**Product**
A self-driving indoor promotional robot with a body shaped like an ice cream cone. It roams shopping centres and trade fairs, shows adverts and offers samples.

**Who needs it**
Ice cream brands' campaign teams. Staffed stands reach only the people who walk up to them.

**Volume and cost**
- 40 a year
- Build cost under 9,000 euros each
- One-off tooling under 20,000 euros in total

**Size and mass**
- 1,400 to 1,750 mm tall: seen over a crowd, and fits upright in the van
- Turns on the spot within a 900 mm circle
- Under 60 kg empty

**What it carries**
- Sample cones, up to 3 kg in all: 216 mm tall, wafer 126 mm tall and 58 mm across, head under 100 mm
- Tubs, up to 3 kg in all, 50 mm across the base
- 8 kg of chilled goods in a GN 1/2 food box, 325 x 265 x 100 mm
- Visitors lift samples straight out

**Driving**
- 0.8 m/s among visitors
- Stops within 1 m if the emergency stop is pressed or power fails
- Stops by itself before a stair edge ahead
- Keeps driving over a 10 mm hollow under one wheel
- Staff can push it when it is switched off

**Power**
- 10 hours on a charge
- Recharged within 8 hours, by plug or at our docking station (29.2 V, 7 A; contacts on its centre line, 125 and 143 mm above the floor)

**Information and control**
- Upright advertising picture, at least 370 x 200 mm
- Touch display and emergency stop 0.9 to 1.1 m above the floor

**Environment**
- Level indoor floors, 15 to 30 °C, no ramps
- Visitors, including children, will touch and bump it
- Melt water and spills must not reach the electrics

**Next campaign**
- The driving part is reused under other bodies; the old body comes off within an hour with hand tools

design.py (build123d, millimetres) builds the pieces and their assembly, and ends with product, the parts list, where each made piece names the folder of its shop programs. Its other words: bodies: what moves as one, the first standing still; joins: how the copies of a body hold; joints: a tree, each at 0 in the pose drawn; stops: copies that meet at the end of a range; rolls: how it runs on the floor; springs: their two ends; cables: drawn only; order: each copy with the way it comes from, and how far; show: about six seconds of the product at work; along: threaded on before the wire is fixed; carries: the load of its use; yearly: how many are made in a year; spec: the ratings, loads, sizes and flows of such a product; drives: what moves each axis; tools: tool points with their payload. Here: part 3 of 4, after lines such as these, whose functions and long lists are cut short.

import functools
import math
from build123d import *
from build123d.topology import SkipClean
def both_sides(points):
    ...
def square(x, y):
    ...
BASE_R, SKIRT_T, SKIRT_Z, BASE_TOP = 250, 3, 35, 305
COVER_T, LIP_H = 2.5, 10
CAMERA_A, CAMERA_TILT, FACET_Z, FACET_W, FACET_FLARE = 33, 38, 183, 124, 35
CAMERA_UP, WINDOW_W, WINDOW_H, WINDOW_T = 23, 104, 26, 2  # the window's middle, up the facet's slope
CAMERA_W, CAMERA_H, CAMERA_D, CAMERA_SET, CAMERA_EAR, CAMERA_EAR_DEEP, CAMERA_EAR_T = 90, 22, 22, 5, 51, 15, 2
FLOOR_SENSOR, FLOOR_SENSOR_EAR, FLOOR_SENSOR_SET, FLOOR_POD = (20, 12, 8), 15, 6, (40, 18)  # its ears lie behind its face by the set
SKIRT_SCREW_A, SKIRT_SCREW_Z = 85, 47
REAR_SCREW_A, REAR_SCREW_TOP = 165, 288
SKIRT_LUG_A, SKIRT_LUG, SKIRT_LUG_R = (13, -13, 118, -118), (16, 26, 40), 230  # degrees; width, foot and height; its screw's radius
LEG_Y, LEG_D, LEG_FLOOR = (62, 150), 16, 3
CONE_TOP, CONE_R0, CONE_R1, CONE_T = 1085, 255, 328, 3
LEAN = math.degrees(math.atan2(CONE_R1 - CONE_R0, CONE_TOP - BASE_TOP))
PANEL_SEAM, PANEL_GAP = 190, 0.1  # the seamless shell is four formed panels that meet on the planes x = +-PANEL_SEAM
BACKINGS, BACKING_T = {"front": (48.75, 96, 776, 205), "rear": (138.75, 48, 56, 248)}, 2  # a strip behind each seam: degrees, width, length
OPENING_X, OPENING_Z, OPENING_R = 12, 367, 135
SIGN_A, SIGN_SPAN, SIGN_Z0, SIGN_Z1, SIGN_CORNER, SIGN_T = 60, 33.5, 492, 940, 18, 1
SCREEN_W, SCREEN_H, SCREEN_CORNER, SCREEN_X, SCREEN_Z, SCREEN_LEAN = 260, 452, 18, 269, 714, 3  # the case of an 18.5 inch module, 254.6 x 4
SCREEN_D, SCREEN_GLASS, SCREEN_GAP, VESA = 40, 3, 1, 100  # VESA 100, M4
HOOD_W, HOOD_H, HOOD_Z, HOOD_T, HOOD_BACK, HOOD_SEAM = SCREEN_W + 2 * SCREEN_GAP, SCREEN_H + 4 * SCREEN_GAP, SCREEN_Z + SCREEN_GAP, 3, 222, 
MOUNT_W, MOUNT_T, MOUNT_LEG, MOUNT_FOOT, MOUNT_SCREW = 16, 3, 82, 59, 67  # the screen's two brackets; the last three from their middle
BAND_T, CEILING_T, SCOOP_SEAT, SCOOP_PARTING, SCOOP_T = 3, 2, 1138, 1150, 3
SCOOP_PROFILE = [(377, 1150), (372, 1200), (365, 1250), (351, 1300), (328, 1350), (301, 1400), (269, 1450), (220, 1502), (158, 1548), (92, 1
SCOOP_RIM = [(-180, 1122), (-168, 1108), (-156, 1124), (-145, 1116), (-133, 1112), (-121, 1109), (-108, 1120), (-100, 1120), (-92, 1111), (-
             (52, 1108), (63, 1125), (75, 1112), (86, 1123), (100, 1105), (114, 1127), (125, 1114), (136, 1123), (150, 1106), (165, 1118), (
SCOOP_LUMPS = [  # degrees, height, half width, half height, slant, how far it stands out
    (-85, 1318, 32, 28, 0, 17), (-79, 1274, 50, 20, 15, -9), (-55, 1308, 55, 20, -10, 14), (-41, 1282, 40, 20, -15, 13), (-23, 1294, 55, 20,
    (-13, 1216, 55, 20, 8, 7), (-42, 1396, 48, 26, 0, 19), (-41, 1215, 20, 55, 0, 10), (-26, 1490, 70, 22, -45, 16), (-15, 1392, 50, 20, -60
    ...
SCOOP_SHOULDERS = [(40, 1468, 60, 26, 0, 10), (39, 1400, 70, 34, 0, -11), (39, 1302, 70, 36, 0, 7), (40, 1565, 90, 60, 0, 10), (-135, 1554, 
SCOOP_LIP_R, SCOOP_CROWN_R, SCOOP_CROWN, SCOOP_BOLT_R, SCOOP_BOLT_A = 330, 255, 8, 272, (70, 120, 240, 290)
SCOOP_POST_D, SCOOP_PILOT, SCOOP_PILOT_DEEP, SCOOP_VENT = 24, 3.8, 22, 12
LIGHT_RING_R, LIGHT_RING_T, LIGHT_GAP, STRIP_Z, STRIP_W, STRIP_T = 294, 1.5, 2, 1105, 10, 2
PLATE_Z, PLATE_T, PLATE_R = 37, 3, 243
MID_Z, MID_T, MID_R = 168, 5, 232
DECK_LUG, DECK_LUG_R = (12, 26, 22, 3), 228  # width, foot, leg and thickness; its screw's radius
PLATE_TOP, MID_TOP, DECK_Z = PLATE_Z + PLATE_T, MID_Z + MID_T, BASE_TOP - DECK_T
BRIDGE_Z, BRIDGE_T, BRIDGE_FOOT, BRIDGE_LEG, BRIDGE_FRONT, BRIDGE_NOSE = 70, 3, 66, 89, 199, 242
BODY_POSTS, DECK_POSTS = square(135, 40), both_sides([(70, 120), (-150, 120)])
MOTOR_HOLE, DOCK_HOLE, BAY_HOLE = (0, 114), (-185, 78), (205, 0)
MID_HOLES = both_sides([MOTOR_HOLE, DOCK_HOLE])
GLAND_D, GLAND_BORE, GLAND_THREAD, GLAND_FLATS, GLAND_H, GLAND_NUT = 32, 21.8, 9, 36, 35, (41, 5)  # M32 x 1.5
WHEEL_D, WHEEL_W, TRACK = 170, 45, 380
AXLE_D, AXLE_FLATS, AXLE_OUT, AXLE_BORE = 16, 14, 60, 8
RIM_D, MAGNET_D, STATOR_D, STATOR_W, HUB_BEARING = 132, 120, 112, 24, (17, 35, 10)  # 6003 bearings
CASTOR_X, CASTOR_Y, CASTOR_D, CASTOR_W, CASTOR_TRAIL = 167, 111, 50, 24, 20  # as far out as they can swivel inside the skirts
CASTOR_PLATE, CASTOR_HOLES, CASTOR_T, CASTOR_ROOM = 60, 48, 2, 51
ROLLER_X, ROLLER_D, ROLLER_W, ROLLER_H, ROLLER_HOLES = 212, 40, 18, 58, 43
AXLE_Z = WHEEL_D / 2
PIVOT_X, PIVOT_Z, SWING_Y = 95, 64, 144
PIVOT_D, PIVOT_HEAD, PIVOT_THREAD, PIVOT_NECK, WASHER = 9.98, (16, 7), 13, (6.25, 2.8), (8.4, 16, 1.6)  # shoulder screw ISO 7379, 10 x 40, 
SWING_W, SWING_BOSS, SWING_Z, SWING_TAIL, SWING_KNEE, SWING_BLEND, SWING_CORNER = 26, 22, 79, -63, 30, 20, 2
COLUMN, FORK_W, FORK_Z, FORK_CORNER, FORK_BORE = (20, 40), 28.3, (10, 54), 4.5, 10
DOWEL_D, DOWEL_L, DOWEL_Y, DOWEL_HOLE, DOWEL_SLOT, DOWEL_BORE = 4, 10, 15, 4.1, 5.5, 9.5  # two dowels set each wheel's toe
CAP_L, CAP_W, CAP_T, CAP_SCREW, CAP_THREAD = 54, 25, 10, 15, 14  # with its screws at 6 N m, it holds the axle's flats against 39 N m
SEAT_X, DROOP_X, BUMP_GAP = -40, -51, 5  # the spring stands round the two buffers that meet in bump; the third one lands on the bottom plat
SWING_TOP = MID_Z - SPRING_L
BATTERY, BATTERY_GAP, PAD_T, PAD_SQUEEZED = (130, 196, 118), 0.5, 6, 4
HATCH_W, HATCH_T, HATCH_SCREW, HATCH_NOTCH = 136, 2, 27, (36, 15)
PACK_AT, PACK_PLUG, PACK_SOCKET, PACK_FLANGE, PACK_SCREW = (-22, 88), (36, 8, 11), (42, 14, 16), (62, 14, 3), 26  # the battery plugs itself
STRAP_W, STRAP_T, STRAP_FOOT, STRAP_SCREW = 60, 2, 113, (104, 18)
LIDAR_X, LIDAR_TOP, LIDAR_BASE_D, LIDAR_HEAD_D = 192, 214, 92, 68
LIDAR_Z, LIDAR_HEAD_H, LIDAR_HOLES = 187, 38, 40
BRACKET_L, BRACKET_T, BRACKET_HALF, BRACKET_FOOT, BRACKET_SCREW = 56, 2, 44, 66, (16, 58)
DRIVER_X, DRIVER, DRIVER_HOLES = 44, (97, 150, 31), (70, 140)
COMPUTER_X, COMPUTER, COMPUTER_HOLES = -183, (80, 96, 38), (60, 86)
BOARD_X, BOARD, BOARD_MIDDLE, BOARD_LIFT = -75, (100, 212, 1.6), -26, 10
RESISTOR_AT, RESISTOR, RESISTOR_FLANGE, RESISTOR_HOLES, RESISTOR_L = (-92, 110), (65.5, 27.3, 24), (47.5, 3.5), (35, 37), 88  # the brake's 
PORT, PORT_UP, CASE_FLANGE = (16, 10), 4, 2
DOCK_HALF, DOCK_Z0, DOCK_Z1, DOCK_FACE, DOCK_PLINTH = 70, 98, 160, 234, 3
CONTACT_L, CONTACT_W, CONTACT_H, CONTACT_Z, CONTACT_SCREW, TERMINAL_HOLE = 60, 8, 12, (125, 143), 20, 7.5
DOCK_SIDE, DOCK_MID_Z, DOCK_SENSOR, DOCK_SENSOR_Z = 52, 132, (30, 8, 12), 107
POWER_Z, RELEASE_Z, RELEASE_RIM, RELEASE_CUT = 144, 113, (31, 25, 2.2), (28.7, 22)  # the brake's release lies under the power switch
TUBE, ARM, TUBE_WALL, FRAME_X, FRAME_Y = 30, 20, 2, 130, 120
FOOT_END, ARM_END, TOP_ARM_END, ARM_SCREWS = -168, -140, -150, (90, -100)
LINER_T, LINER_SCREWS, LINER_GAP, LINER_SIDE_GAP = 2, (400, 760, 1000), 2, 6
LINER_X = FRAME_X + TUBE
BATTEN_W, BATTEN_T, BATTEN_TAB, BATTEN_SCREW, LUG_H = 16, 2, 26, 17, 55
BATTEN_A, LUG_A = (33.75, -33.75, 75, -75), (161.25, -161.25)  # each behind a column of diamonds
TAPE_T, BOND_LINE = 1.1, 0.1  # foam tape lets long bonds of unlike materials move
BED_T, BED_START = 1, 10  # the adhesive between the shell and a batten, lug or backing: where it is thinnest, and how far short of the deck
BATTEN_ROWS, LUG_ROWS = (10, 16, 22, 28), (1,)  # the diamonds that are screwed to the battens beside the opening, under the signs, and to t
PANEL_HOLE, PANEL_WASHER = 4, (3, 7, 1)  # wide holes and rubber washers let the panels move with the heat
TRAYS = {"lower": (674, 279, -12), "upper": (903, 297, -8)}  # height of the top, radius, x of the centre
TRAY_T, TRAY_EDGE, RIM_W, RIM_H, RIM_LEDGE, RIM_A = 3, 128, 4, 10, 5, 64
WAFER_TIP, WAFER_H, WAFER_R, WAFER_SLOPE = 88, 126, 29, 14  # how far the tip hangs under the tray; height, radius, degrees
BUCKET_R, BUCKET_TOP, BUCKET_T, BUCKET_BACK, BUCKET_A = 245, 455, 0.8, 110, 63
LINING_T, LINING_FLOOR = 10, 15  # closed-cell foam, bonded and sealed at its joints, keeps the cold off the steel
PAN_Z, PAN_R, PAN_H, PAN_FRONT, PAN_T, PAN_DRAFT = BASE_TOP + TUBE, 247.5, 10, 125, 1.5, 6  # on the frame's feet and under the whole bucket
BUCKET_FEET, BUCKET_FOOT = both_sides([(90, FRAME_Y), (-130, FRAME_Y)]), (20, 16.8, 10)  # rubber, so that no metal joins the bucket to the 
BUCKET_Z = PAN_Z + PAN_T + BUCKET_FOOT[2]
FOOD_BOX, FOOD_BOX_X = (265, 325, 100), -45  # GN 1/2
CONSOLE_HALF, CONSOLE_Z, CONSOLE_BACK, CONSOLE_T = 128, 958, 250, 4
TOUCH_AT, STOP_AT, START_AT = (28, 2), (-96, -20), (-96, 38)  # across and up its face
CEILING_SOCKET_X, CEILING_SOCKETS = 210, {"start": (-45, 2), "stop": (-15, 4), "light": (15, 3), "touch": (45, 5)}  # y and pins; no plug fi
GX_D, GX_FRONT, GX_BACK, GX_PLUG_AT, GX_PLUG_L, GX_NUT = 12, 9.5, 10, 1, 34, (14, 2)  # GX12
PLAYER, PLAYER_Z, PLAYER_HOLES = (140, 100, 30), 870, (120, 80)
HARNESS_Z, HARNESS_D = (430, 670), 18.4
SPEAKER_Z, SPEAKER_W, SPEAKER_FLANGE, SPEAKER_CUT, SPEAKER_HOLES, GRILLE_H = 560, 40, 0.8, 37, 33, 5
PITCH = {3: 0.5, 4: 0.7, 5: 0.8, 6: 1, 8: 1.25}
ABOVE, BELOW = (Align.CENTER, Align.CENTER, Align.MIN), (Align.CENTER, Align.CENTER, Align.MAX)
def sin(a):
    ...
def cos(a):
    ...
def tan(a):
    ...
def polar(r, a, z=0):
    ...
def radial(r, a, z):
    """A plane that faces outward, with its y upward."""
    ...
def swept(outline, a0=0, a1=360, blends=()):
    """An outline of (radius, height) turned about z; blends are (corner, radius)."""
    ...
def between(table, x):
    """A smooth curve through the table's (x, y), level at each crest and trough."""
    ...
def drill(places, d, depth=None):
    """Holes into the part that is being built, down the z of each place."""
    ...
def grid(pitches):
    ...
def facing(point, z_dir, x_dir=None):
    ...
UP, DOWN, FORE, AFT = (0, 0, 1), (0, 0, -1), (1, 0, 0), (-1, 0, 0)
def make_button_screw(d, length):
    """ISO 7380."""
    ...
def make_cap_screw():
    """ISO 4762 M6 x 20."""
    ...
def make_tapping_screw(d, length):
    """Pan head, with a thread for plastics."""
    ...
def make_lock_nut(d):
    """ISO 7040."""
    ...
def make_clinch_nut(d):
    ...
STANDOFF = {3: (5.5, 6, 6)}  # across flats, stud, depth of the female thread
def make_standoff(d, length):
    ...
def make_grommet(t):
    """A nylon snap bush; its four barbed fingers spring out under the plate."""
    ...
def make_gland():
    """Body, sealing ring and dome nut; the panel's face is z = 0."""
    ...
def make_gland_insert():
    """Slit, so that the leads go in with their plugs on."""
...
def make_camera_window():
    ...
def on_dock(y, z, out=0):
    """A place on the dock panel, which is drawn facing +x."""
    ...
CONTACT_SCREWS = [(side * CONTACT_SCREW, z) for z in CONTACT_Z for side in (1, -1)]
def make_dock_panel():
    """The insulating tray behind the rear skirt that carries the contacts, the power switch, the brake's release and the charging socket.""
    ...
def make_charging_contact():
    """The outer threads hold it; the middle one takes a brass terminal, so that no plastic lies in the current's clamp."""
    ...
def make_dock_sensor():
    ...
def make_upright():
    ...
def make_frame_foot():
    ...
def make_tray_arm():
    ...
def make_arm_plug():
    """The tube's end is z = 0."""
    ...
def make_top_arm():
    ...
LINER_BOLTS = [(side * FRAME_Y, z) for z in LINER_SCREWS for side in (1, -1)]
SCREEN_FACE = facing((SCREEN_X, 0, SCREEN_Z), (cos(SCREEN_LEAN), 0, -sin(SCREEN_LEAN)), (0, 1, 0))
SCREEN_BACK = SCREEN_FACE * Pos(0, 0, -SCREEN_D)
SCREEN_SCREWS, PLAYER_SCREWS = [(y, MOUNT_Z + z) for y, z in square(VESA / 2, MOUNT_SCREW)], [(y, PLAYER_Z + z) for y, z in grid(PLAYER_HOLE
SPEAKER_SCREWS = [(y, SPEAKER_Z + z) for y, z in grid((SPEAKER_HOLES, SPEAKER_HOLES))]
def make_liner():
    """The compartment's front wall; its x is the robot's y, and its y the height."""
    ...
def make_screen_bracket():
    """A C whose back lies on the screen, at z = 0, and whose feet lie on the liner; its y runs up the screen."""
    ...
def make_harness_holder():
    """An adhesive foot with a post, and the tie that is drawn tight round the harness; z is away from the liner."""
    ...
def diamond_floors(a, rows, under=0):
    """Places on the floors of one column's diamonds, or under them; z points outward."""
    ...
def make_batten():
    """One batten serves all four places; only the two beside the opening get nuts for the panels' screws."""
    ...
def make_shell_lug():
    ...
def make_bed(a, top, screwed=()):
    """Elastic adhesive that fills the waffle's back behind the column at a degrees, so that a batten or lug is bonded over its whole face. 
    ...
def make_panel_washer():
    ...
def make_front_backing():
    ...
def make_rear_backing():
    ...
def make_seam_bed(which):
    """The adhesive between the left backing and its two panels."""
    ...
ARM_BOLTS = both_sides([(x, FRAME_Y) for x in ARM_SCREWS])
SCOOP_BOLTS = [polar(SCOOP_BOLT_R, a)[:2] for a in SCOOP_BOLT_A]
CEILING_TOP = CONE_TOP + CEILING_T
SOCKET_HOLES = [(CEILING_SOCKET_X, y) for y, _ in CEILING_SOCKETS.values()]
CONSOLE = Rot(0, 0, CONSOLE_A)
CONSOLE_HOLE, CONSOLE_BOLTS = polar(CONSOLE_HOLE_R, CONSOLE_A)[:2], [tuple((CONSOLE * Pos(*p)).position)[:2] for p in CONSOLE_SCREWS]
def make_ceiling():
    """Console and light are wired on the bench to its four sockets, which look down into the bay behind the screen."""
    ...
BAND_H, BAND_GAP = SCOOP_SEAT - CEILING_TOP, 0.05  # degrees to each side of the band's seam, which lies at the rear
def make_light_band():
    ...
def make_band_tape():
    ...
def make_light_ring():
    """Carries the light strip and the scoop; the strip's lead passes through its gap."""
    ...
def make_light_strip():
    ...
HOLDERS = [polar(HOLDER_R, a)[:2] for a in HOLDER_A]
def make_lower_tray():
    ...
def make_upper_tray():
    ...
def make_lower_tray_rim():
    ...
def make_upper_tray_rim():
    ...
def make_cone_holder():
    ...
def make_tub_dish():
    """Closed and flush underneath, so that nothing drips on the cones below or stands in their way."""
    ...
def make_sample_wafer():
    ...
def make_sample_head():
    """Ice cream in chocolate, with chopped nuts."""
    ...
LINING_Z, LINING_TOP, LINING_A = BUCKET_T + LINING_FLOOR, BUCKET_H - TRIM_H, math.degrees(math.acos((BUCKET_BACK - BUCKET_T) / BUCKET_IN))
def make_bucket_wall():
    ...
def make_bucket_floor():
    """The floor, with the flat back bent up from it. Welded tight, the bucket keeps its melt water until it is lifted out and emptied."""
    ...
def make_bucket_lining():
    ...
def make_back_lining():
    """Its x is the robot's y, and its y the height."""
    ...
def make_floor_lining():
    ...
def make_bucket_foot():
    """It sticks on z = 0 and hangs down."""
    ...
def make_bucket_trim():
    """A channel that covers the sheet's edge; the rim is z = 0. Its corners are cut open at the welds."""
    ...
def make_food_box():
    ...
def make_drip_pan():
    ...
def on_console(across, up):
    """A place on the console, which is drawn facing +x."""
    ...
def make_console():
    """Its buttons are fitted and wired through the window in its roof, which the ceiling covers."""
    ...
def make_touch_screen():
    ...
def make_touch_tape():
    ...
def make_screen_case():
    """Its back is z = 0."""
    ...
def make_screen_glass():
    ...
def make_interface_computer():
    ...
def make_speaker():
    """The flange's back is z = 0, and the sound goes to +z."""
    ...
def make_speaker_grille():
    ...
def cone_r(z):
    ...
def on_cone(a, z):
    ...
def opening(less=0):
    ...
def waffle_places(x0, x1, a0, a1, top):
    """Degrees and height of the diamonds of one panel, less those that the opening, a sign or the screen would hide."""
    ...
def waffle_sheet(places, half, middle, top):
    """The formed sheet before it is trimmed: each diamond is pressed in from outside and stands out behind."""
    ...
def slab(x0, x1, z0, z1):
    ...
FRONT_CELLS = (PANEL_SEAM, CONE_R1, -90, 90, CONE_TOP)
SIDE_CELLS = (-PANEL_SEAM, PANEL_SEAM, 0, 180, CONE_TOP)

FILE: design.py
REAR_CELLS = (PANEL_SEAM, CONE_R1, -90, 90, OPENING_Z)
REAR_HOLES = [place for a in LUG_A for place in diamond_floors(a + 180, LUG_ROWS)]


def screw_holes(places):
    return [place * Solid.make_cylinder(PANEL_HOLE / 2, 3 * CONE_T, Plane.XY.offset(-2 * CONE_T)) for place in places]


def offcuts(x0, x1, top):
    """What is trimmed off round a panel."""
    far = 2 * CONE_R1
    return [slab(-far, x0, 0, 2 * CONE_TOP), slab(x1, far, 0, 2 * CONE_TOP), slab(x0, x1, 0, BASE_TOP + PANEL_GAP), slab(x0, x1, top - PANEL_GAP, 2 * CONE_TOP)]


def hood_outline(out):
    """The hood's inside, grown by out; its x is the robot's y, and its y the height."""
    with BuildSketch() as sketch:
        with Locations((0, HOOD_Z)):
            RectangleRounded(HOOD_W + 2 * out, HOOD_H + 2 * out, SCREEN_CORNER + SCREEN_GAP + out)
    return sketch.sketch


def screen_window():
    return hood_outline(HOOD_T + BOND_LINE)


def hood_front(y, z):
    """The hood's edge lies just under the tops of the ribs, or at the glass's face where that stands further out. Its outer edge is sanded round, which is not drawn."""
    return max(math.sqrt((cone_r(z) - HOOD_T / 4) ** 2 - y ** 2), SCREEN_X + (z - SCREEN_Z) * tan(SCREEN_LEAN))


def make_screen_hood():
    """A strip bent into a ring: it lines the window, and closes the gap between the flat screen and the round cone."""
    offcuts = []
    for edge in hood_outline(HOOD_T / 2).edges():
        stations = [(edge @ (k / 4), (edge % (k / 4)).cross(Vector(UP)) * HOOD_T) for k in range(5)]
        rails = [Edge.make_spline([Vector(hood_front(p.X, p.Y), p.X + side * n.X, p.Y + side * n.Y) for p, n in stations]) for side in (1, -1)]
        offcuts.append(Solid.extrude(Face.make_surface_from_curves(*rails), Vector(FORE) * CONE_R1))
    with BuildPart() as part:
        extrude(Plane.YZ.offset(HOOD_BACK) * (hood_outline(HOOD_T) - hood_outline(0)), amount=CONE_R1 - HOOD_BACK)
        for offcut in offcuts:
            add(offcut, mode=Mode.SUBTRACT)
        with Locations((HOOD_BACK, 0, HOOD_Z - HOOD_H / 2)):
            Box(CONE_R1, HOOD_SEAM, 4 * HOOD_T, mode=Mode.SUBTRACT)
    return part.part


def make_cone_front():
    sheet = waffle_sheet(waffle_places(*FRONT_CELLS), 66, 0, CONE_TOP)
    window = extrude(Plane.YZ * screen_window(), amount=2 * CONE_R1)
    with SkipClean():
        return sheet.cut(*offcuts(PANEL_SEAM + PANEL_GAP, CONE_R1 + 1, CONE_TOP), window)


@functools.cache
def make_cone_left():
    sheet = waffle_sheet(waffle_places(*SIDE_CELLS), 60, 90, CONE_TOP)
    window = extrude(opening(), amount=2 * CONE_R1, both=True)
    with SkipClean():
        return sheet.cut(*offcuts(-PANEL_SEAM, PANEL_SEAM, CONE_TOP), window, *screw_holes(diamond_floors(BATTEN_A[2], BATTEN_ROWS)))


def make_cone_right():
    return make_cone_left().mirror(Plane.XZ)


def make_cone_rear():
    """Drawn facing +x, and turned round in the assembly."""
    sheet = waffle_sheet(waffle_places(*REAR_CELLS), 56, 0, OPENING_Z)
    with SkipClean():
        return sheet.cut(*offcuts(PANEL_SEAM + PANEL_GAP, CONE_R1 + 1, OPENING_Z), *screw_holes(REAR_HOLES))


SIGN_R, SIGN_L = round(cone_r(SIGN_Z1)), round((SIGN_Z1 - SIGN_Z0) / cos(LEAN))
SIGN_HALF = [round(cone_r(z) * sin(SIGN_SPAN / 2)) for z in (SIGN_Z0, SIGN_Z1)]


def sign_outline(low, high):
    with BuildSketch() as sketch:
        Polygon((-low, 0), (low, 0), (high, SIGN_L), (-high, SIGN_L), align=None)
        fillet(sketch.vertices(), SIGN_CORNER)
    return sketch.sketch


def make_side_sign():
    """The smooth field that carries the flavour's name."""
    with BuildPart() as part:
        with BuildSketch(Plane.XZ):
            with Locations((0, -SIGN_R)):
                Circle(SIGN_R + SIGN_T)
                Circle(SIGN_R, mode=Mode.SUBTRACT)
        extrude(amount=-SIGN_L)
        extrude(sign_outline(*SIGN_HALF), amount=SIGN_R / 4, both=True, mode=Mode.INTERSECT)
    return part.part


# ---------------------------------------------------------------- scoop
SCOOP_ROUND, SCOOP_SECTORS, SCOOP_RINGS, LIP_RINGS = 120, 8, 76, 12


@functools.cache
def scoop_points():
    """Rings of points on the scoop's skin, from its seat on the band round the dripping edge up to the crown."""
    runs = [0]
    for p, q in zip(SCOOP_PROFILE, SCOOP_PROFILE[1:]):
        runs.append(runs[-1] + math.dist(p, q))
    radius, height = ([(s, p[i]) for s, p in zip(runs, SCOOP_PROFILE)] for i in (0, 1))
    run_at = [(z, s) for s, z in height]
    behind = [(a + 180, *rest) for a, *rest in SCOOP_LUMPS]  # the far side has the same lumps
    lumps = [(a, between(run_at, z), *rest) for a, z, *rest in SCOOP_LUMPS + behind + SCOOP_SHOULDERS]
    profile = []
    for k in range(SCOOP_RINGS + 1):
        s = runs[-1] * k / SCOOP_RINGS
        r, z = between(radius, s), between(height, s)
        profile.append((s, r, z, Vector(between(height, s + 1) - z, r - between(radius, s + 1)).normalized()))
    columns = []
    for i in range(SCOOP_ROUND):
        a, dome = 360 * i / SCOOP_ROUND - 180, []
        for s, r, z, normal in profile:
            out = 0
            for a0, s0, wide, high, slant, rise in lumps:
                u, v = math.radians((a - a0 + 180) % 360 - 180) * r, s - s0
                out += rise * math.exp(-((u * cos(slant) + v * sin(slant)) / wide) ** 2 - ((v * cos(slant) - u * sin(slant)) / high) ** 2)
            out *= min((runs[-1] - s) / 60, 1)
            dome.append([r + out * normal.X, z + out * normal.Y * min(s / 50, 1)])
        for low, high in zip(dome[-2::-1], dome[:0:-1]):  # the chocolate runs down from each lump, which gives the mould its draft
            low[0] = max(low[0], high[0] + (high[1] - low[1]) * tan(2.5))
        widest, rim = dome[0][0], between(SCOOP_RIM, a)
        lowest = (widest + SCOOP_LIP_R) / 2
        inner = [(SCOOP_LIP_R + (lowest - SCOOP_LIP_R) * (t / 180 + sin(2 * t) / 12), SCOOP_SEAT - (SCOOP_SEAT - rim) * (1 - cos(t)) / 2) for t in range(0, 180, 180 // LIP_RINGS)]
        outer = [(lowest + (widest - lowest) * sin(t), SCOOP_PARTING - (SCOOP_PARTING - rim) * cos(t)) for t in range(0, 90, 180 // LIP_RINGS)]
        columns.append([Vector(polar(r, a, z)) for r, z in inner + outer + dome])
    return [list(ring) for ring in zip(*columns)]


def ring_wire(points):
    """A closed smooth curve through the points, in sectors."""
    at, step = lambda i: points[i % SCOOP_ROUND], SCOOP_ROUND // SCOOP_SECTORS
    return Wire([Edge.make_spline([at(i + k) for k in range(step + 1)], [(at(j + 1) - at(j - 1)) / 2 for j in (i, i + step)], parameters=list(range(step + 1)), scale=False) for i in range(0, SCOOP_ROUND, step)])


@functools.cache
def scoop_wires(under):
    """The rings of the scoop's skin, or with under = SCOOP_T those of its inside."""
    rings, wires = scoop_points(), []
    for k, ring in enumerate(rings):
        points = []
        for i, p in enumerate(ring):
            along = sum(((b[i] - a[i]).normalized() for a, b in zip(rings[max(k - 1, 0):k + 1], rings[max(k, 1):k + 2])), Vector())
            normal = (ring[(i + 1) % SCOOP_ROUND] - ring[i - 1]).cross(along).normalized()
            points.append(p - {0: Vector(DOWN), len(rings) - 1: Vector(UP)}.get(k, normal) * under)
        wires.append(ring_wire(points))
    return wires


def scoop_body(wires, under=0):
    """The solid through the rings, with a crown that stiffens its floor."""
    seat = SCOOP_SEAT + under
    with BuildPart() as part, SkipClean():
        add(Solid.make_loft(wires, ruled=True))
        add(swept([(0, seat - 1), (SCOOP_CROWN_R + 9, seat - 1), (SCOOP_CROWN_R - 45, seat + SCOOP_CROWN - 3), (20, seat + SCOOP_CROWN), (0, seat + SCOOP_CROWN)]), mode=Mode.SUBTRACT)
    return part.solid()


def make_scoop():
    """The vent in its floor lets it breathe, in the mould and in use."""
    with BuildPart() as part, SkipClean():
        add(scoop_body(scoop_wires(0)))
        add(scoop_body(scoop_wires(SCOOP_T), SCOOP_T), mode=Mode.SUBTRACT)
        drill([(0, 0, SCOOP_SEAT + SCOOP_CROWN)], SCOOP_VENT)
    return part.part


def make_scoop_post():
    """Spin-welded under the scoop."""
    r = SCOOP_PILOT / 2
    with BuildPart() as part:
        Cylinder(SCOOP_POST_D / 2, BAND_H, align=ABOVE)
        add(swept([(0, 0), (r, 0), (r, SCOOP_PILOT_DEEP - r / tan(59)), (0, SCOOP_PILOT_DEEP)]), mode=Mode.SUBTRACT)
    return part.part


# ---------------------------------------------------------------- assembly
HANDS = {"left": 1, "right": -1}
CORNERS = ("front left", "front right", "rear left", "rear right")
TURNS = (Rot(0, 0, 0), Rot(0, 0, 180))
REAR = TURNS[1]
HUBS = [facing((0, side * TRACK / 2, AXLE_Z), (0, -side, 0), FORE) for side in HANDS.values()]
CAMERAS = [facet(side * CAMERA_A).location for side in HANDS.values()]
FLOOR_SENSORS = [floor_sensor_face(side).location for side in HANDS.values()]
PANEL_SCREWS = [place for angles, rows in ((BATTEN_A[2:], BATTEN_ROWS), (LUG_A, LUG_ROWS)) for a in angles for place in diamond_floors(a, rows)]
BRIDGE_TOP, BOARD_Z, LINER_FRONT = BRIDGE_Z + BRIDGE_T, MID_TOP + BOARD_LIFT, LINER_X + LINER_T
CAP_Z, BACKING_Z = AXLE_Z - AXLE_FLATS / 2, BASE_TOP + BACKING_T
PIVOTS = [facing((x, y, PIVOT_Z), (0, side, 0), FORE) for (x, y), side in zip(COLUMNS, HANDS.values())]  # z points outboard
TOUCH, STOP_BUTTON, START_BUTTON = (CONSOLE * on_console(*place) for place in (TOUCH_AT, STOP_AT, START_AT))
TRAY_Z = [z for z, _, _ in TRAYS.values()]
SOCKETS = {name: facing((x, y, CEILING_TOP), DOWN, FORE) for name, (x, y) in zip(CEILING_SOCKETS, SOCKET_HOLES)}


def standing(points, z):
    return [Pos(x, y, z) for x, y in points]


def hanging(points, z):
    return [facing((x, y, z), DOWN, FORE) for x, y in points]


def on_wall(points, x, way):
    return [facing((x, y, z), way, (0, way[0], 0)) for y, z in points]


def behind(place, depth):
    return place * Pos(0, 0, -depth) * Rot(180, 0, 0)


def behind_seams(which):
    a, _, _, r = BACKINGS[which]
    return [Rot(0, 0, side * a) * Pos(batten_r(BACKING_Z) - BED_T / cos(LEAN), 0, BACKING_Z) * Rot(0, LEAN, 0) * Pos(-r, 0) for side in HANDS.values()]


BUFFERS = hanging(SEATS, SWING_TOP) + standing(both_sides([(DROOP_X, SWING_Y)]), SWING_Z) + standing(SEATS, MID_Z)


if __name__ == "__main__":
    screw = functools.cache(make_button_screw)

    castor_bridge, body_post, deck_post, battery_stop = make_castor_bridge(), make_body_post(), make_deck_post(), make_battery_stop()
    castor_plate, castor_fork, castor_wheel = make_castor_plate(), make_castor_fork(), make_small_wheel(CASTOR_D, CASTOR_W, CASTOR_HUB)
    swing_arm, axle_cap, cap_screw, bush = make_swing_arm(), make_axle_cap(), make_cap_screw(), make_bush()
    pivot_column, pivot_screw, pivot_washer, pivot_nut, dowel = make_pivot_column(), make_pivot_screw(), make_washer(), make_lock_nut(8), make_dowel()
    spring, buffer, buffer_stud, buffer_nut = make_spring(), make_buffer(), make_buffer_stud(), make_lock_nut(6)
    hub_stator, hub_winding, hub_encoder, hub_rotor = make_hub_stator(), make_hub_winding(), make_hub_encoder(), make_hub_rotor()
    hub_cover, hub_magnets, hub_bearing, hub_tyre = make_hub_cover(), make_hub_magnets(), make_hub_bearing(), make_hub_tyre()
    depth_camera, camera_window, charging_contact = make_depth_camera(), make_camera_window(), make_charging_contact()
    upright, frame_foot, tray_arm, top_arm = make_upright(), make_frame_foot(), make_tray_arm(), make_top_arm()
    batten, shell_lug, side_sign, cone_holder = make_batten(), make_shell_lug(), make_side_sign(), make_cone_holder()
    front_bed, side_bed, lug_bed = make_bed(BATTEN_A[0], CONE_TOP - BED_START), make_bed(BATTEN_A[2], CONE_TOP - BED_START, BATTEN_ROWS), make_bed(LUG_A[0], BASE_TOP + LUG_H - 1, LUG_ROWS)
    panel_washer, panel_nut, bucket_foot, floor_sensor = make_panel_washer(), make_clinch_nut(3), make_bucket_foot(), make_floor_sensor()
    ceiling_socket, ceiling_plug = ({name: make(pins) for name, (_, pins) in CEILING_SOCKETS.items()} for make in (make_ceiling_socket, make_ceiling_plug))
    plate_grommet, socket_nut, tapping_screw, scoop_screw = make_grommet(MID_T), make_panel_nut(GX_D, *GX_NUT), make_tapping_screw(2.9, 9.5), make_tapping_screw(4.8, 19)
    board_standoff, screen_bracket, scoop_post, tub_dish = make_standoff(3, BOARD_LIFT), make_screen_bracket(), make_scoop_post(), make_tub_dish()
    front_backing, rear_backing, deck_lug = make_front_backing(), make_rear_backing(), make_deck_lug()
    front_seam_bed, rear_seam_bed = make_seam_bed("front"), make_seam_bed("rear")
    socket_blade, socket_pin = make_socket_contact(True), make_socket_contact(False)
    batten_nut, liner_nut, lock_nut, speaker_nut = make_clinch_nut(4), make_clinch_nut(5), make_lock_nut(5), make_lock_nut(3)
    skirt_lug, arm_plug, harness_holder = make_skirt_lug(), make_arm_plug(), make_harness_holder()
    push_button, button_nut = make_push_button(), make_panel_nut(BUTTON_D, 22, 3)
    assembly = Compound(children=[
        Pos(0, 0, PLATE_Z) * make_bottom_plate(),  # Bottom plate-1
        *[turn * Pos(0, 0, PLATE_TOP) * castor_bridge for turn in TURNS],  # Castor bridge
        *[place * screw(5, 16) for place in hanging(BRIDGE_HOLES, PLATE_Z)],  # Bridge screw
        *[place * lock_nut for place in standing(BRIDGE_HOLES, PLATE_TOP + BRIDGE_T)],  # Bridge nut
        *[place * castor_plate for place in standing(CASTORS, BRIDGE_Z)],  # Castor plate
        *[place * castor_fork for place in standing(CASTORS, BRIDGE_Z)],  # Castor fork
        *[place * Location((CASTOR_TRAIL, 0, CASTOR_AXLE_Z), (90, 0, 0)) * castor_wheel for place in standing(CASTORS, BRIDGE_Z)],  # Castor wheel
        *[turn * place * screw(5, 12) for turn in TURNS for place in hanging(CASTOR_SCREWS, BRIDGE_Z - CASTOR_T)],  # Castor screw
        *[turn * place * lock_nut for turn in TURNS for place in standing(CASTOR_SCREWS, BRIDGE_TOP)],  # Castor nut
        Pos(ROLLER_X, 0, BRIDGE_Z) * make_roller_bracket(),  # Roller bracket-1
        Location((ROLLER_X, 0, BRIDGE_Z - ROLLER_H + ROLLER_D / 2), (90, 0, 0)) * make_small_wheel(ROLLER_D, ROLLER_W, ROLLER_W + 4),  # Anti-tip roller-1
        *[place * screw(5, 12) for place in hanging(ROLLER_SCREWS, BRIDGE_Z - CASTOR_T)],  # Roller screw
        *[place * lock_nut for place in standing(ROLLER_SCREWS, BRIDGE_TOP)],  # Roller nut
        *[place * body_post for place in standing(BODY_POSTS, BRIDGE_TOP)],  # Body post
        *[place * screw(6, 16) for place in hanging(BODY_POSTS, BRIDGE_Z)],  # Body post screw, thread lock
        *[place * deck_post for place in standing(SIDE_POSTS, PLATE_TOP)],  # Side post
        *[place * screw(6, 16) for place in hanging(SIDE_POSTS, PLATE_Z)],  # Side post screw, thread lock
        *[place * pivot_column for place in standing(COLUMNS, PLATE_TOP)],  # Pivot column
        *[place * Pos(0, y) * dowel for y in (DOWEL_Y, -DOWEL_Y) for place in standing(COLUMNS, PLATE_Z)],  # Column dowel
        *[place * screw(6, 12) for place in hanging(COLUMNS, PLATE_Z)],  # Column screw, thread lock
        *[Pos(0, y) * swing_arm for _, y in COLUMNS],  # Swing arm
        *[pivot * Rot(turn, 0, 0) * Pos(0, 0, SWING_W / 2) * bush for turn in (0, 180) for pivot in PIVOTS],  # Pivot bush
        *[pivot * Pos(0, 0, -COLUMN[1] / 2) * pivot_screw for pivot in PIVOTS],  # Pivot screw
        *[behind(pivot, COLUMN[1] / 2) * pivot_washer for pivot in PIVOTS],  # Pivot washer
        *[behind(pivot, COLUMN[1] / 2 + WASHER[2]) * pivot_nut for pivot in PIVOTS],  # Pivot nut
        *[place * buffer for place in BUFFERS],  # Buffer
        *[place * buffer_stud for place in BUFFERS],  # Buffer stud, thread lock
        *[place * buffer_nut for place in standing(SEATS, MID_TOP)],  # Buffer nut
        *[place * spring for place in standing(SEATS, SWING_TOP)],  # Suspension spring
        *[place * axle_cap for place in hanging(both_sides([(0, SWING_Y)]), CAP_Z)],  # Axle cap
        *[place * cap_screw for place in hanging(square(CAP_SCREW, SWING_Y), CAP_Z - CAP_T)],  # Axle cap screw, thread lock
        *[hub * hub_stator for hub in HUBS],  # Hub motor stator
        *[hub * Rot(turn, 0, 0) * Pos(0, 0, STATOR_W / 2) * hub_winding for turn in (0, 180) for hub in HUBS],  # Hub motor winding
        *[hub * hub_encoder for hub in HUBS],  # Hub motor encoder
        *[hub * hub_rotor for hub in HUBS],  # Hub motor rotor
        *[hub * hub_cover for hub in HUBS],  # Hub motor cover
        *[hub * hub_magnets for hub in HUBS],  # Hub motor magnets
        *[hub * Rot(turn, 0, 0) * hub_bearing for turn in (0, 180) for hub in HUBS],  # Hub motor bearing
        *[hub * hub_tyre for hub in HUBS],  # Tyre
        *[turn * Pos(0, STOP_Y, PLATE_TOP) * battery_stop for turn in TURNS],  # Battery stop
        *[place * screw(5, 12) for place in hanging(STOP_HOLES, PLATE_Z)],  # Battery stop screw, thread lock
        Pos(0, 0, PLATE_Z) * make_battery(),  # Battery-1
        Pos(0, 0, PLATE_Z - HATCH_T) * make_battery_hatch(),  # Battery hatch-1
        *[place * screw(5, 12) for place in hanging(HATCH_HOLES, PLATE_Z - HATCH_T)],  # Hatch screw, nylon patch
        Pos(0, 0, BRIDGE_TOP + STRAP_H - STRAP_T - PAD_T) * make_battery_pad(),  # Battery pad-1
        Pos(0, 0, BRIDGE_TOP) * make_battery_strap(),  # Battery strap-1
        *[place * screw(5, 12) for place in standing(square(*STRAP_SCREW), BRIDGE_TOP + STRAP_T)],  # Strap screw
        *[place * lock_nut for place in hanging(square(*STRAP_SCREW), BRIDGE_Z)],  # Strap nut
        Pos(0, 0, MID_Z) * make_middle_plate(),  # Middle plate-1
        *[place * screw(6, 16) for place in standing(COLUMNS + SIDE_POSTS + BODY_POSTS, MID_TOP)],  # Middle plate screw, thread lock
        *[place * plate_grommet for place in standing(MID_HOLES, MID_TOP)],  # Plate grommet
        Pos(*PACK_AT, MID_TOP) * make_battery_socket(),  # Battery socket-1
        *[Pos(*PACK_AT) * place * socket_blade for place in standing(PACK_BLADES, MID_TOP + PACK_FLANGE[2])],  # Battery socket blade
        *[Pos(*PACK_AT) * place * socket_pin for place in standing(PACK_PINS, MID_TOP + PACK_FLANGE[2])],  # Battery socket pin
        *[place * screw(3, 8) for place in standing(PACK_SCREWS, MID_TOP + PACK_FLANGE[2])],  # Battery socket screw, nylon patch
        *[place * deck_post for place in standing(DECK_POSTS, MID_TOP)],  # Deck post
        *[place * screw(6, 16) for place in hanging(DECK_POSTS, MID_Z)],  # Deck post screw, thread lock
        Pos(DRIVER_X, 0, MID_TOP) * make_motor_driver(),  # Motor driver-1
        Pos(COMPUTER_X, 0, MID_TOP) * make_navigation_computer(),  # Navigation computer-1
        *[place * screw(4, 8) for place in standing(DRIVER_SCREWS + COMPUTER_SCREWS + BRACKET_HOLES, MID_TOP + CASE_FLANGE)],  # Flange screw, thread lock
        Pos(*RESISTOR_AT, MID_TOP) * make_brake_resistor(),  # Brake resistor-1
        *[place * screw(4, 10) for place in standing(RESISTOR_SCREWS, MID_TOP + RESISTOR_FLANGE[1])],  # Resistor screw, thread lock
        *[place * board_standoff for place in standing(BOARD_SCREWS, MID_TOP)],  # Board standoff
        Pos(BOARD_X, 0, BOARD_Z) * make_power_board(),  # Power board-1
        *[place * screw(3, 6) for place in standing(BOARD_SCREWS, BOARD_Z + BOARD[2])],  # Board screw, nylon patch
        Pos(LIDAR_X, 0, MID_TOP) * make_lidar_bracket(),  # Lidar bracket-1
        Pos(LIDAR_X, 0, LIDAR_Z) * make_lidar_base(),  # Lidar base-1
        Pos(LIDAR_X, 0, LIDAR_TOP) * make_lidar_head(),  # Lidar scanner-1
        *[Pos(LIDAR_X, 0) * place * screw(4, 8) for place in hanging(grid((LIDAR_HOLES, LIDAR_HOLES)), LIDAR_Z - BRACKET_T)],  # Lidar screw, nylon patch
        Pos(0, 0, 0) * make_slot_cover_left(),  # Left slot cover-1
        Pos(0, 0, 0) * make_slot_cover_right(),  # Right slot cover-1
        *[place * screw(4, 8) for place in standing(both_sides(LEGS), MID_TOP + LEG_FLOOR)],  # Slot cover screw, nylon patch
        *[place * Pos(0, 0, -CAMERA_SET) * depth_camera for place in CAMERAS],  # Depth camera
        *[behind(place * Pos(x, 0), CAMERA_EAR_DEEP + CAMERA_EAR_T) * tapping_screw for place in CAMERAS for x in (CAMERA_EAR, -CAMERA_EAR)],  # Camera screw
        *[place * Pos(0, 0, -WINDOW_T) * camera_window for place in CAMERAS],  # Camera window
        *[place * floor_sensor for place in FLOOR_SENSORS],  # Floor sensor
        *[behind(place * Pos(x, 0), FLOOR_SENSOR[2]) * tapping_screw for place in FLOOR_SENSORS for x in (FLOOR_SENSOR_EAR, -FLOOR_SENSOR_EAR)],  # Floor sensor screw
        SLOT_BUTTON * push_button,  # Wake button-1
        behind(SLOT_BUTTON, COVER_T) * button_nut,  # Wake button nut-1
        Pos(0, 0, 0) * make_collar(),  # Collar-1
        Pos(0, 0, 0) * make_collar_tape(),  # Collar tape-1
        Pos(0, 0, DECK_Z) * make_deck(),  # Deck-1
        Pos(0, 0, DECK_Z) * make_deck_seal(),  # Deck seal-1
        *[Rot(0, 0, a) * Pos(0, 0, DECK_Z) * deck_lug for a in SKIRT_TABS[2:]],  # Deck lug
        *[place * screw(4, 8) for place in hanging(DECK_LUG_HOLES, DECK_Z - DECK_LUG[3])],  # Deck lug screw, thread lock
        Pos(*BAY_HOLE, BASE_TOP) * make_gland(),  # Cable gland-1
        Pos(*BAY_HOLE, BASE_TOP) * make_gland_insert(),  # Cable gland insert-1
        hanging([BAY_HOLE], DECK_Z)[0] * make_panel_nut(GLAND_D, *GLAND_NUT),  # Cable gland nut-1
        Pos(0, 0, 0) * make_front_skirt(),  # Front skirt-1
        REAR * make_rear_skirt(),  # Rear skirt-1
        *[radial(BASE_R, a, z).location * screw(3, 8) for a, z in [(a, SKIRT_SCREW_Z) for a in SKIRT_TABS] + [(a, REAR_SCREW_TOP) for a in SKIRT_TABS[2:]]],  # Skirt screw, nylon patch
        *[Rot(0, 0, a) * Pos(0, 0, SKIRT_Z) * skirt_lug for a in SKIRT_LUG_A],  # Skirt lug
        *[place * screw(3, 6) for place in hanging(SKIRT_LUG_HOLES, SKIRT_Z)],  # Skirt lug screw, nylon patch
        REAR * make_dock_panel(),  # Dock panel-1
        *[REAR * on_dock(0, z, DOCK_PLINTH) * charging_contact for z in CONTACT_Z],  # Charging contact
        *[behind(REAR * on_dock(y, z), COVER_T) * screw(3, 12) for y, z in CONTACT_SCREWS],  # Contact screw, nylon patch
        *[behind(REAR * on_dock(0, z, DOCK_PLINTH), 0) * board_standoff for z in CONTACT_Z],  # Contact terminal
        *[behind(REAR * on_dock(0, z, DOCK_PLINTH), BOARD_LIFT) * screw(3, 5) for z in CONTACT_Z],  # Terminal screw, nylon patch
        REAR * on_dock(DOCK_SIDE, POWER_Z) * make_rocker_switch(),  # Power switch-1
        REAR * on_dock(DOCK_SIDE, RELEASE_Z) * make_release_switch(),  # Brake release switch-1
        REAR * on_dock(-DOCK_SIDE, DOCK_MID_Z, -COVER_T) * make_charge_socket(),  # Charging socket-1
        REAR * on_dock(-DOCK_SIDE, DOCK_MID_Z) * make_panel_nut(SOCKET_D, 18, 2),  # Charging socket nut-1
        REAR * on_dock(0, DOCK_SENSOR_Z) * make_dock_sensor(),  # Docking sensor-1
        *[facing((x, y, BASE_TOP), UP, AFT) * upright for x, y in both_sides([(FRAME_X + TUBE / 2, FRAME_Y)])],  # Upright
        *[facing((x, y, BASE_TOP + TUBE / 2), AFT, UP) * frame_foot for x, y in both_sides([(FRAME_X, FRAME_Y)])],  # Frame foot
        *[facing((x, y, z - TRAY_T - ARM / 2), AFT, DOWN) * tray_arm for z in TRAY_Z for x, y in both_sides([(FRAME_X, FRAME_Y)])],  # Tray arm
        *[facing((x, y, z - TRAY_T - ARM / 2), AFT, DOWN) * arm_plug for z in TRAY_Z for x, y in both_sides([(ARM_END, FRAME_Y)])],  # Arm plug
        *[facing((x, y, CONE_TOP - TUBE / 2), AFT, DOWN) * top_arm for x, y in both_sides([(FRAME_X, FRAME_Y)])],  # Top arm
        *[place * screw(6, 16) for place in standing(DECK_POSTS, BASE_TOP + TUBE_WALL)],  # Frame screw, thread lock
        Pos(0, 0, 0) * make_cone_front(),  # Front cone panel-1
        Pos(0, 0, 0) * make_screen_hood(),  # Screen hood-1
        Pos(0, 0, 0) * make_cone_left(),  # Left cone panel-1
        Pos(0, 0, 0) * make_cone_right(),  # Right cone panel-1
        REAR * make_cone_rear(),  # Rear cone panel-1
        *[place * front_backing for place in behind_seams("front")],  # Front seam backing
        *[place * rear_backing for place in behind_seams("rear")],  # Rear seam backing
        Pos(0, 0, 0) * front_seam_bed,  # Left front seam adhesive-1
        Pos(0, 0, 0) * front_seam_bed.mirror(Plane.XZ),  # Right front seam adhesive-1
        Pos(0, 0, 0) * rear_seam_bed,  # Left rear seam adhesive-1
        Pos(0, 0, 0) * rear_seam_bed.mirror(Plane.XZ),  # Right rear seam adhesive-1
        *[Rot(0, 0, a) * batten for a in BATTEN_A],  # Batten
        *[Rot(0, 0, a) * front_bed for a in BATTEN_A[:2]],  # Front batten adhesive
        *[Rot(0, 0, a) * side_bed for a in BATTEN_A[2:]],  # Side batten adhesive
        *[place * batten_nut for place in hanging(BATTEN_HEADS, CONE_TOP - BATTEN_T)],  # Batten nut
        *[Rot(0, 0, a) * shell_lug for a in LUG_A],  # Shell lug
        *[Rot(0, 0, a) * lug_bed for a in LUG_A],  # Lug adhesive
        *[place * panel_washer for place in PANEL_SCREWS],  # Panel washer
        *[place * Pos(0, 0, PANEL_WASHER[2]) * screw(3, 10) for place in PANEL_SCREWS],  # Panel screw, nylon patch
        *[behind(place, CONE_T + BED_T + BATTEN_T) * panel_nut for place in PANEL_SCREWS],  # Panel nut
        *[place * screw(4, 8) for place in standing(BATTEN_FEET, BASE_TOP + BATTEN_T)],  # Shell screw, thread lock
        *[on_cone(side * SIGN_A, SIGN_Z0).location * side_sign for side in HANDS.values()],  # Side sign
        facing((LINER_X, 0, 0), FORE, (0, 1, 0)) * make_liner(),  # Liner-1
        *[place * liner_nut for place in on_wall(LINER_BOLTS, LINER_FRONT, FORE)],  # Liner nut
        *[place * harness_holder for place in on_wall([(0, z) for z in HARNESS_Z], LINER_FRONT, FORE)],  # Harness holder
        *[place * screw(5, 8) for place in on_wall(LINER_BOLTS, LINER_X - TUBE_WALL, AFT)],  # Liner screw, thread lock
        facing((LINER_FRONT, 0, PLAYER_Z), FORE, (0, 1, 0)) * make_interface_computer(),  # Interface computer-1
        *[place * screw(4, 8) for place in on_wall(PLAYER_SCREWS, LINER_X, AFT)],  # Computer screw, thread lock
        facing((LINER_X, 0, SPEAKER_Z), AFT, (0, -1, 0)) * make_speaker(),  # Speaker-1
        facing((LINER_X - SPEAKER_FLANGE, 0, SPEAKER_Z), AFT, (0, -1, 0)) * make_speaker_grille(),  # Speaker grille-1
        *[place * screw(3, 16) for place in on_wall(SPEAKER_SCREWS, LINER_X - SPEAKER_FLANGE - GRILLE_H, AFT)],  # Speaker screw
        *[place * speaker_nut for place in on_wall(SPEAKER_SCREWS, LINER_FRONT, FORE)],  # Speaker nut
        SCREEN_BACK * make_screen_case(),  # Advertising screen-1
        SCREEN_FACE * Pos(0, 0, -SCREEN_GLASS) * make_screen_glass(),  # Advertising screen glass-1
        *[SCREEN_BACK * Pos(side * VESA / 2, 0) * Rot(0, 180, 0) * screen_bracket for side in HANDS.values()],  # Screen bracket
        *[place * batten_nut for place in on_wall(SCREEN_SCREWS, LINER_FRONT + MOUNT_T, FORE)],  # Screen bracket nut
        *[behind(SCREEN_BACK * Pos(*p), MOUNT_T) * screw(4, 10) for p in grid((VESA, VESA))],  # Screen bracket screw, thread lock
        *[place * screw(4, 8) for place in on_wall(SCREEN_SCREWS, LINER_X, AFT)],  # Screen screw, thread lock
        Pos(0, 0, PAN_Z) * make_drip_pan(),  # Drip pan-1
        *[place * bucket_foot for place in standing(BUCKET_FEET, BUCKET_Z)],  # Bucket foot
        Pos(0, 0, BUCKET_Z) * make_bucket_wall(),  # Bucket wall-1
        Pos(0, 0, BUCKET_Z) * make_bucket_floor(),  # Bucket floor-1
        Pos(0, 0, BUCKET_Z) * make_bucket_lining(),  # Bucket lining-1
        Pos(0, 0, BUCKET_Z + BUCKET_T) * make_floor_lining(),  # Bucket floor lining-1
        facing((BUCKET_BACK - BUCKET_T - LINING_T, 0, BUCKET_Z + LINING_Z), FORE, (0, 1, 0)) * make_back_lining(),  # Bucket back lining-1
        Pos(0, 0, BUCKET_TOP) * make_bucket_trim(),  # Bucket trim-1
        Pos(FOOD_BOX_X, 0, BUCKET_Z + LINING_Z) * make_food_box(),  # Food box-1
        Pos(0, 0, TRAY_Z[0]) * make_lower_tray(),  # Lower tray-1
        Pos(0, 0, TRAY_Z[1]) * make_upper_tray(),  # Upper tray-1
        Pos(TRAYS["lower"][2], 0, TRAY_Z[0]) * make_lower_tray_rim(),  # Lower tray rim-1
        Pos(TRAYS["upper"][2], 0, TRAY_Z[1]) * make_upper_tray_rim(),  # Upper tray rim-1
        *[place * cone_holder for place in standing(HOLDERS, TRAY_Z[0])],  # Cone holder
        *[place * tub_dish for place in standing(HOLDERS, TRAY_Z[1])],  # Tub dish
        *[place * screw(5, 12) for z in TRAY_Z for place in standing(ARM_BOLTS, z)],  # Tray screw
        *[place * lock_nut for z in TRAY_Z for place in hanging(ARM_BOLTS, z - TRAY_T - TUBE_WALL)],  # Tray nut
        Pos(*HOLDERS[0], TRAY_Z[0]) * make_sample_wafer(),  # Sample wafer-1
        Pos(*HOLDERS[0], TRAY_Z[0] + WAFER_H - WAFER_TIP) * make_sample_head(),  # Sample head-1
        Pos(0, 0, CONE_TOP) * make_ceiling(),  # Ceiling-1
        *[place * screw(5, 12) for place in standing(ARM_BOLTS, CEILING_TOP)],  # Ceiling screw
        *[place * lock_nut for place in hanging(ARM_BOLTS, CONE_TOP - TUBE_WALL)],  # Ceiling nut
        *[place * screw(4, 8) for place in standing(BATTEN_HEADS, CEILING_TOP)],  # Batten screw, thread lock
        Pos(*CONSOLE_HOLE, CEILING_TOP) * make_grommet(CEILING_T),  # Ceiling grommet-1
        SOCKETS["start"] * ceiling_socket["start"],  # Start lead socket-1
        SOCKETS["stop"] * ceiling_socket["stop"],  # Stop lead socket-1
        SOCKETS["light"] * ceiling_socket["light"],  # Light lead socket-1
        SOCKETS["touch"] * ceiling_socket["touch"],  # Touch lead socket-1
        *[place * Pos(0, 0, CEILING_T) * socket_nut for place in SOCKETS.values()],  # Lead socket nut
        SOCKETS["start"] * Pos(0, 0, GX_PLUG_AT) * ceiling_plug["start"],  # Start lead plug-1
        SOCKETS["stop"] * Pos(0, 0, GX_PLUG_AT) * ceiling_plug["stop"],  # Stop lead plug-1
        SOCKETS["light"] * Pos(0, 0, GX_PLUG_AT) * ceiling_plug["light"],  # Light lead plug-1
        SOCKETS["touch"] * Pos(0, 0, GX_PLUG_AT) * ceiling_plug["touch"],  # Touch lead plug-1
        CONSOLE * make_console(),  # Console-1
        *[place * tapping_screw for place in standing(CONSOLE_BOLTS, CEILING_TOP)],  # Console screw
        TOUCH * make_touch_tape(),  # Touch screen tape-1
        TOUCH * Pos(0, 0, TAPE_T) * make_touch_screen(),  # Touch screen-1
        STOP_BUTTON * make_stop_body(),  # Emergency stop body-1
        STOP_BUTTON * make_stop_head(),  # Emergency stop button-1

        behind(STOP_BUTTON, CONSOLE_T) * make_panel_nut(STOP_D, 26, 6),  # Emergency stop nut-1
        STOP_BUTTON * make_stop_contacts(),  # Emergency stop contacts-1
        START_BUTTON * push_button,  # Start button-1
        behind(START_BUTTON, CONSOLE_T) * button_nut,  # Start button nut-1
        Pos(0, 0, CEILING_TOP) * make_light_ring(),  # Light ring-1
        Pos(0, 0, STRIP_Z) * make_light_strip(),  # LED strip-1
        Pos(0, 0, CEILING_TOP) * make_light_band(),  # Light band-1
        Pos(0, 0, CEILING_TOP) * make_band_tape(),  # Band tape-1
        Pos(0, 0, 0) * make_scoop(),  # Scoop-1
        *[place * scoop_post for place in standing(SCOOP_BOLTS, CEILING_TOP)],  # Scoop post
        *[place * scoop_screw for place in hanging(SCOOP_BOLTS, CONE_TOP)],  # Scoop screw
    ])


# ---------------------------------------------------------------- product
TAN, WAFFLE, BLACK = "#c9a45f paint", "#cf9f58 paint", "black plastic"
ALUMINIUM, SHEET, STEEL, STAINLESS = "aluminium 6061-T6", "aluminium 5052-H32", "mild steel S235", "stainless steel 304"


def made(folder, material, finish, **more):
    return {"folder": folder, "material": material, "finish": finish, **more}


def bought(name, material, finish, grams, **more):
    return {"bought": name, "material": material, "finish": finish, "grams": grams, **more}


def thread(male, d, z0, z1, pitch=None, x=0, y=0):
    return {"male": male, "d": d, "pitch": pitch or PITCH[d], "from": [x, y, z0], "to": [x, y, z1]}


def tapped(holes, d, deep):
    return [thread(False, d, 0, deep, x=x, y=y) for x, y in grid(holes)]


def standoff(d, length, material, grams):
    flats, stud, deep = STANDOFF[d]
    return bought(f"{material} hexagon spacer M{d} x {length:g} with a stud of {stud}", material, material, grams, threads=[thread(True, d, 0, -stud), thread(False, d, length, length - deep)])


def adhesive(ml):
    return bought(f"elastic gap-filling polyurethane adhesive, a bead of {ml} ml", "rubber", "grey rubber", round(1.2 * ml, 1))


def copies(name, *numbers):
    return [f"{name}-{n}" for n in numbers]


def first(name, count, after=0):
    return copies(name, *range(after + 1, after + count + 1))


def put(names, way=UP, travel=40):
    return {"put": [names] if isinstance(names, str) else names, "from": list(way), "travel": travel}


def led(names, *path):
    return {"put": [names] if isinstance(names, str) else names, "path": [list(move) for move in path]}


def group(name, start, *steps):
    return {"group": name, "steps": [{"put": [start] if isinstance(start, str) else start}, *steps]}


def normal(place, sign=1):
    return tuple(Plane(place).z_dir * sign)


HUB_MOTOR = "brushless hub motor 6.5 inch, 24 V 200 W, 5 N m rated, 13 N m peak, 250 rpm, Hall sensors and 4096-count encoder, solid tyre 170 x 45"
CASTOR, ROLLER = "swivel castor, top plate 60 x 60, 50 x 24 polyurethane, 50 kg", "rigid castor with a 40 x 18 polyurethane wheel, 40 kg"
LIDAR, SCREEN = "2D lidar, 25 m, 270 degrees, 12 V 3 W", "advertising display 18.5 inch, 12 V 15 W, VESA 100"
E_STOP, BUTTON = "emergency stop switch for a 22 mm hole, twist release, 2 NC, 10 A", "metal push button for a 19 mm hole, momentary, 5 A"
BLIND_MATE = "blind-mate battery socket with floating contacts, 2 x 30 A and 4 signal pins"
SOCKET, SAMPLE = "charging socket GX16, 2 pins, 7 A", "hazelnut ice cream cone"
BUFFER, GLAND = "rubber foot with stud 20 x 20, M6 x 18, 16 kg", "cable gland M32 x 1.5, nylon, IP68, with a slit insert for four cables"
SCREWS = {"ISO7380 M6x16": ["Body post screw, thread lock", "Side post screw, thread lock", "Middle plate screw, thread lock", "Deck post screw, thread lock", "Frame screw, thread lock"], "ISO4762 M6x20": ["Axle cap screw, thread lock"],
          "ISO7380 M6x12": ["Column screw, thread lock"], "ISO2338 4x10": ["Column dowel"], "ISO7089 M8": ["Pivot washer"], "ISO7040 M8": ["Pivot nut"], "ISO7040 M6": ["Buffer nut"],
          "ISO7380 M5x8": ["Liner screw, thread lock"], "ISO7380 M5x16": ["Bridge screw"],
          "ISO7380 M5x12": ["Castor screw", "Roller screw", "Strap screw", "Battery stop screw, thread lock", "Hatch screw, nylon patch", "Tray screw", "Ceiling screw"],
          "ISO7380 M4x8": ["Flange screw, thread lock", "Lidar screw, nylon patch", "Slot cover screw, nylon patch", "Shell screw, thread lock", "Computer screw, thread lock", "Screen screw, thread lock", "Batten screw, thread lock", "Deck lug screw, thread lock"],
          "ISO7380 M4x10": ["Screen bracket screw, thread lock", "Resistor screw, thread lock"], "ISO7380 M3x8": ["Battery socket screw, nylon patch"], "ISO7380 M3x10": ["Panel screw, nylon patch"],
          "ISO7380 M3x5": ["Terminal screw, nylon patch"], "ISO7380 M3x6": ["Board screw, nylon patch", "Skirt lug screw, nylon patch"], "ISO7380 M3x12": ["Contact screw, nylon patch"], "ISO7380 M3x16": ["Speaker screw"],
          "TAPPING 2.9x9.5": ["Camera screw", "Floor sensor screw", "Console screw"], "TAPPING 4.8x19": ["Scoop screw"], "CLINCH M3": ["Panel nut"], "FOOT 20x10": ["Bucket foot"],
          "ISO7040 M5": ["Bridge nut", "Castor nut", "Roller nut", "Strap nut", "Tray nut", "Ceiling nut"], "ISO10511 M3": ["Speaker nut"], "CLINCH M4": ["Batten nut", "Screen bracket nut"], "CLINCH M5": ["Liner nut"]}
PIECES = {
    "Bottom plate": made("bottom_plate", STEEL, "black paint"),
    "Castor bridge": made("castor_bridge", STEEL, "black paint"),
    "Body post": made("body_post", ALUMINIUM, "aluminium"),
    "Deck post": made("deck_post", ALUMINIUM, "aluminium"),
    "Side post": made("deck_post", ALUMINIUM, "aluminium"),
    "Pivot column": made("pivot_column", ALUMINIUM, "aluminium"),
    "Swing arm": made("swing_arm", ALUMINIUM, "aluminium"),
    "Axle cap": made("axle_cap", STEEL, "zinc steel"),
    "Suspension spring": made("suspension_spring", "spring steel", "zinc steel"),
    "Battery stop": made("battery_stop", ALUMINIUM, "aluminium"),
    "Battery strap": made("battery_strap", SHEET, "aluminium"),
    "Battery pad": made("battery_pad", "foam", "black rubber"),
    "Middle plate": made("middle_plate", SHEET, "aluminium"),
    "Lidar bracket": made("lidar_bracket", SHEET, "aluminium"),
    "Power board": made("power_board", "FR4", "green"),
    "Deck": made("deck", SHEET, "aluminium"),
    "Left slot cover": made("slot_cover_left", "PA12", TAN),
    "Right slot cover": made("slot_cover_right", "PA12", TAN),
    "Camera window": made("camera_window", "acrylic", BLACK),
    "Collar": made("collar", "ABS", TAN),
    "Collar tape": bought(f"double-sided acrylic foam tape {LIP_H} x 1.1, 775 long", "foam", "grey rubber", 5),
    "Front skirt": made("front_skirt", "ABS", TAN),
    "Rear skirt": made("rear_skirt", "ABS", TAN),
    "Dock panel": made("dock_panel", "PA12", BLACK),
    "Charging contact": made("charging_contact", "brass C360", "nickel"),
    "Upright": made("upright", ALUMINIUM, "aluminium"),
    "Frame foot": made("frame_foot", ALUMINIUM, "aluminium"),
    "Tray arm": made("tray_arm", ALUMINIUM, "aluminium"),
    "Top arm": made("top_arm", ALUMINIUM, "aluminium"),
    "Front cone panel": made("cone_front", "ABS", WAFFLE),
    "Left cone panel": made("cone_left", "ABS", WAFFLE),
    "Right cone panel": made("cone_right", "ABS", WAFFLE),
    "Rear cone panel": made("cone_rear", "ABS", WAFFLE),
    "Screen hood": made("screen_hood", "ABS", WAFFLE),
    "Batten": made("batten", SHEET, "aluminium"),
    **{f"{which} batten adhesive": adhesive(33) for which in ("Front", "Side")},
    "Lug adhesive": adhesive(2),
    **{f"{hand.title()} {which} seam adhesive": adhesive(ml) for which, ml in (("front", 80), ("rear", 6)) for hand in HANDS},
    "Panel washer": bought("EPDM washer 3 x 7 x 1", "rubber", "black rubber", 0.04),
    "Shell lug": made("shell_lug", SHEET, "aluminium"),
    "Side sign": made("side_sign", "ABS", "#d6b26c paint", flexible=True),  # 1 mm, rolled to a cylinder and pressed down on the cone
    "Liner": made("liner", SHEET, TAN),
    "Speaker grille": made("speaker_grille", "PA12", BLACK),
    "Drip pan": made("drip_pan", "PETG", "white plastic"),
    "Bucket wall": made("bucket_wall", STAINLESS, "stainless steel"),
    "Bucket floor": made("bucket_floor", STAINLESS, "stainless steel"),
    "Bucket lining": made("bucket_lining", "foam", "black rubber"),
    "Lower tray": made("lower_tray", SHEET, "#3c3a3c paint"),
    "Upper tray": made("upper_tray", SHEET, "#3c3a3c paint"),
    "Lower tray rim": made("lower_tray_rim", "aluminium 6063-T6", "aluminium"),
    "Upper tray rim": made("upper_tray_rim", "aluminium 6063-T6", "aluminium"),
    "Cone holder": made("cone_holder", "PA12", "#b9b4b8 paint"),
    "Ceiling": made("ceiling", SHEET, "#fbe9c0 paint"),
    "Console": made("console", "PA12", BLACK),
    "Light ring": made("light_ring", SHEET, "aluminium"),
    "Light band": made("light_band", "acrylic", "#fbe9c0 plastic"),
    "Band tape": bought("double-sided acrylic foam tape 3 x 1.1, 2060 long, white", "foam", "#fbe9c0 plastic", 5),
    "Scoop post": made("scoop_post", "HDPE", "white plastic"),
    "Scoop": made("scoop", "HDPE", "#7a5238 plastic"),
    "Battery hatch": made("battery_hatch", STEEL, "black paint"),
    "Skirt lug": made("skirt_lug", SHEET, "aluminium"),
    "Deck lug": made("deck_lug", SHEET, "aluminium"),
    "Screen bracket": made("screen_bracket", SHEET, "aluminium"),
    "Front seam backing": made("front_backing", "ABS", "#cf9f58 plastic"),
    "Rear seam backing": made("rear_backing", "ABS", "#cf9f58 plastic"),
    "Tub dish": made("tub_dish", "PA12", "#b9b4b8 paint"),
    "Bucket floor lining": made("floor_lining", "foam", "black rubber"),
    "Bucket back lining": made("back_lining", "foam", "black rubber"),
    "Hub motor stator": bought(HUB_MOTOR, "electrical steel", "steel", 1340),
    "Hub motor winding": bought(HUB_MOTOR, "copper", "copper", 95),
    "Hub motor encoder": bought(HUB_MOTOR, "FR4", "green plastic", 15),
    "Hub motor rotor": bought(HUB_MOTOR, "aluminium", "black paint", 480),
    "Hub motor cover": bought(HUB_MOTOR, "aluminium", "black paint", 130),
    "Hub motor magnets": bought(HUB_MOTOR, "neodymium", "nickel", 230),
    "Hub motor bearing": bought(HUB_MOTOR, "bearing steel 100Cr6", "steel", 39),
    "Tyre": bought(HUB_MOTOR, "rubber", "black rubber", 450),
    "Castor plate": bought(CASTOR, "steel", "blackened steel", 86),
    "Castor fork": bought(CASTOR, "steel", "blackened steel", 85),
    "Castor wheel": bought(CASTOR, "polyurethane", "black rubber", 45),
    "Roller bracket": bought(ROLLER, "steel", "blackened steel", 92),
    "Anti-tip roller": bought(ROLLER, "polyurethane", "black rubber", 23),
    "Pivot bush": bought("flanged plain bush 10 x 12 x 10, flange 18, plastic", "acetal (POM)", "grey plastic", 0.71),
    "Pivot screw": bought("shoulder screw 10 x 40, M8, ISO 7379, 12.9", "alloy steel 12.9", "blackened steel", 38.9, threads=[thread(True, 8, -PIVOT_NECK[1], -PIVOT_THREAD)]),
    "Buffer": bought(BUFFER, "rubber", "black rubber", 5.92),
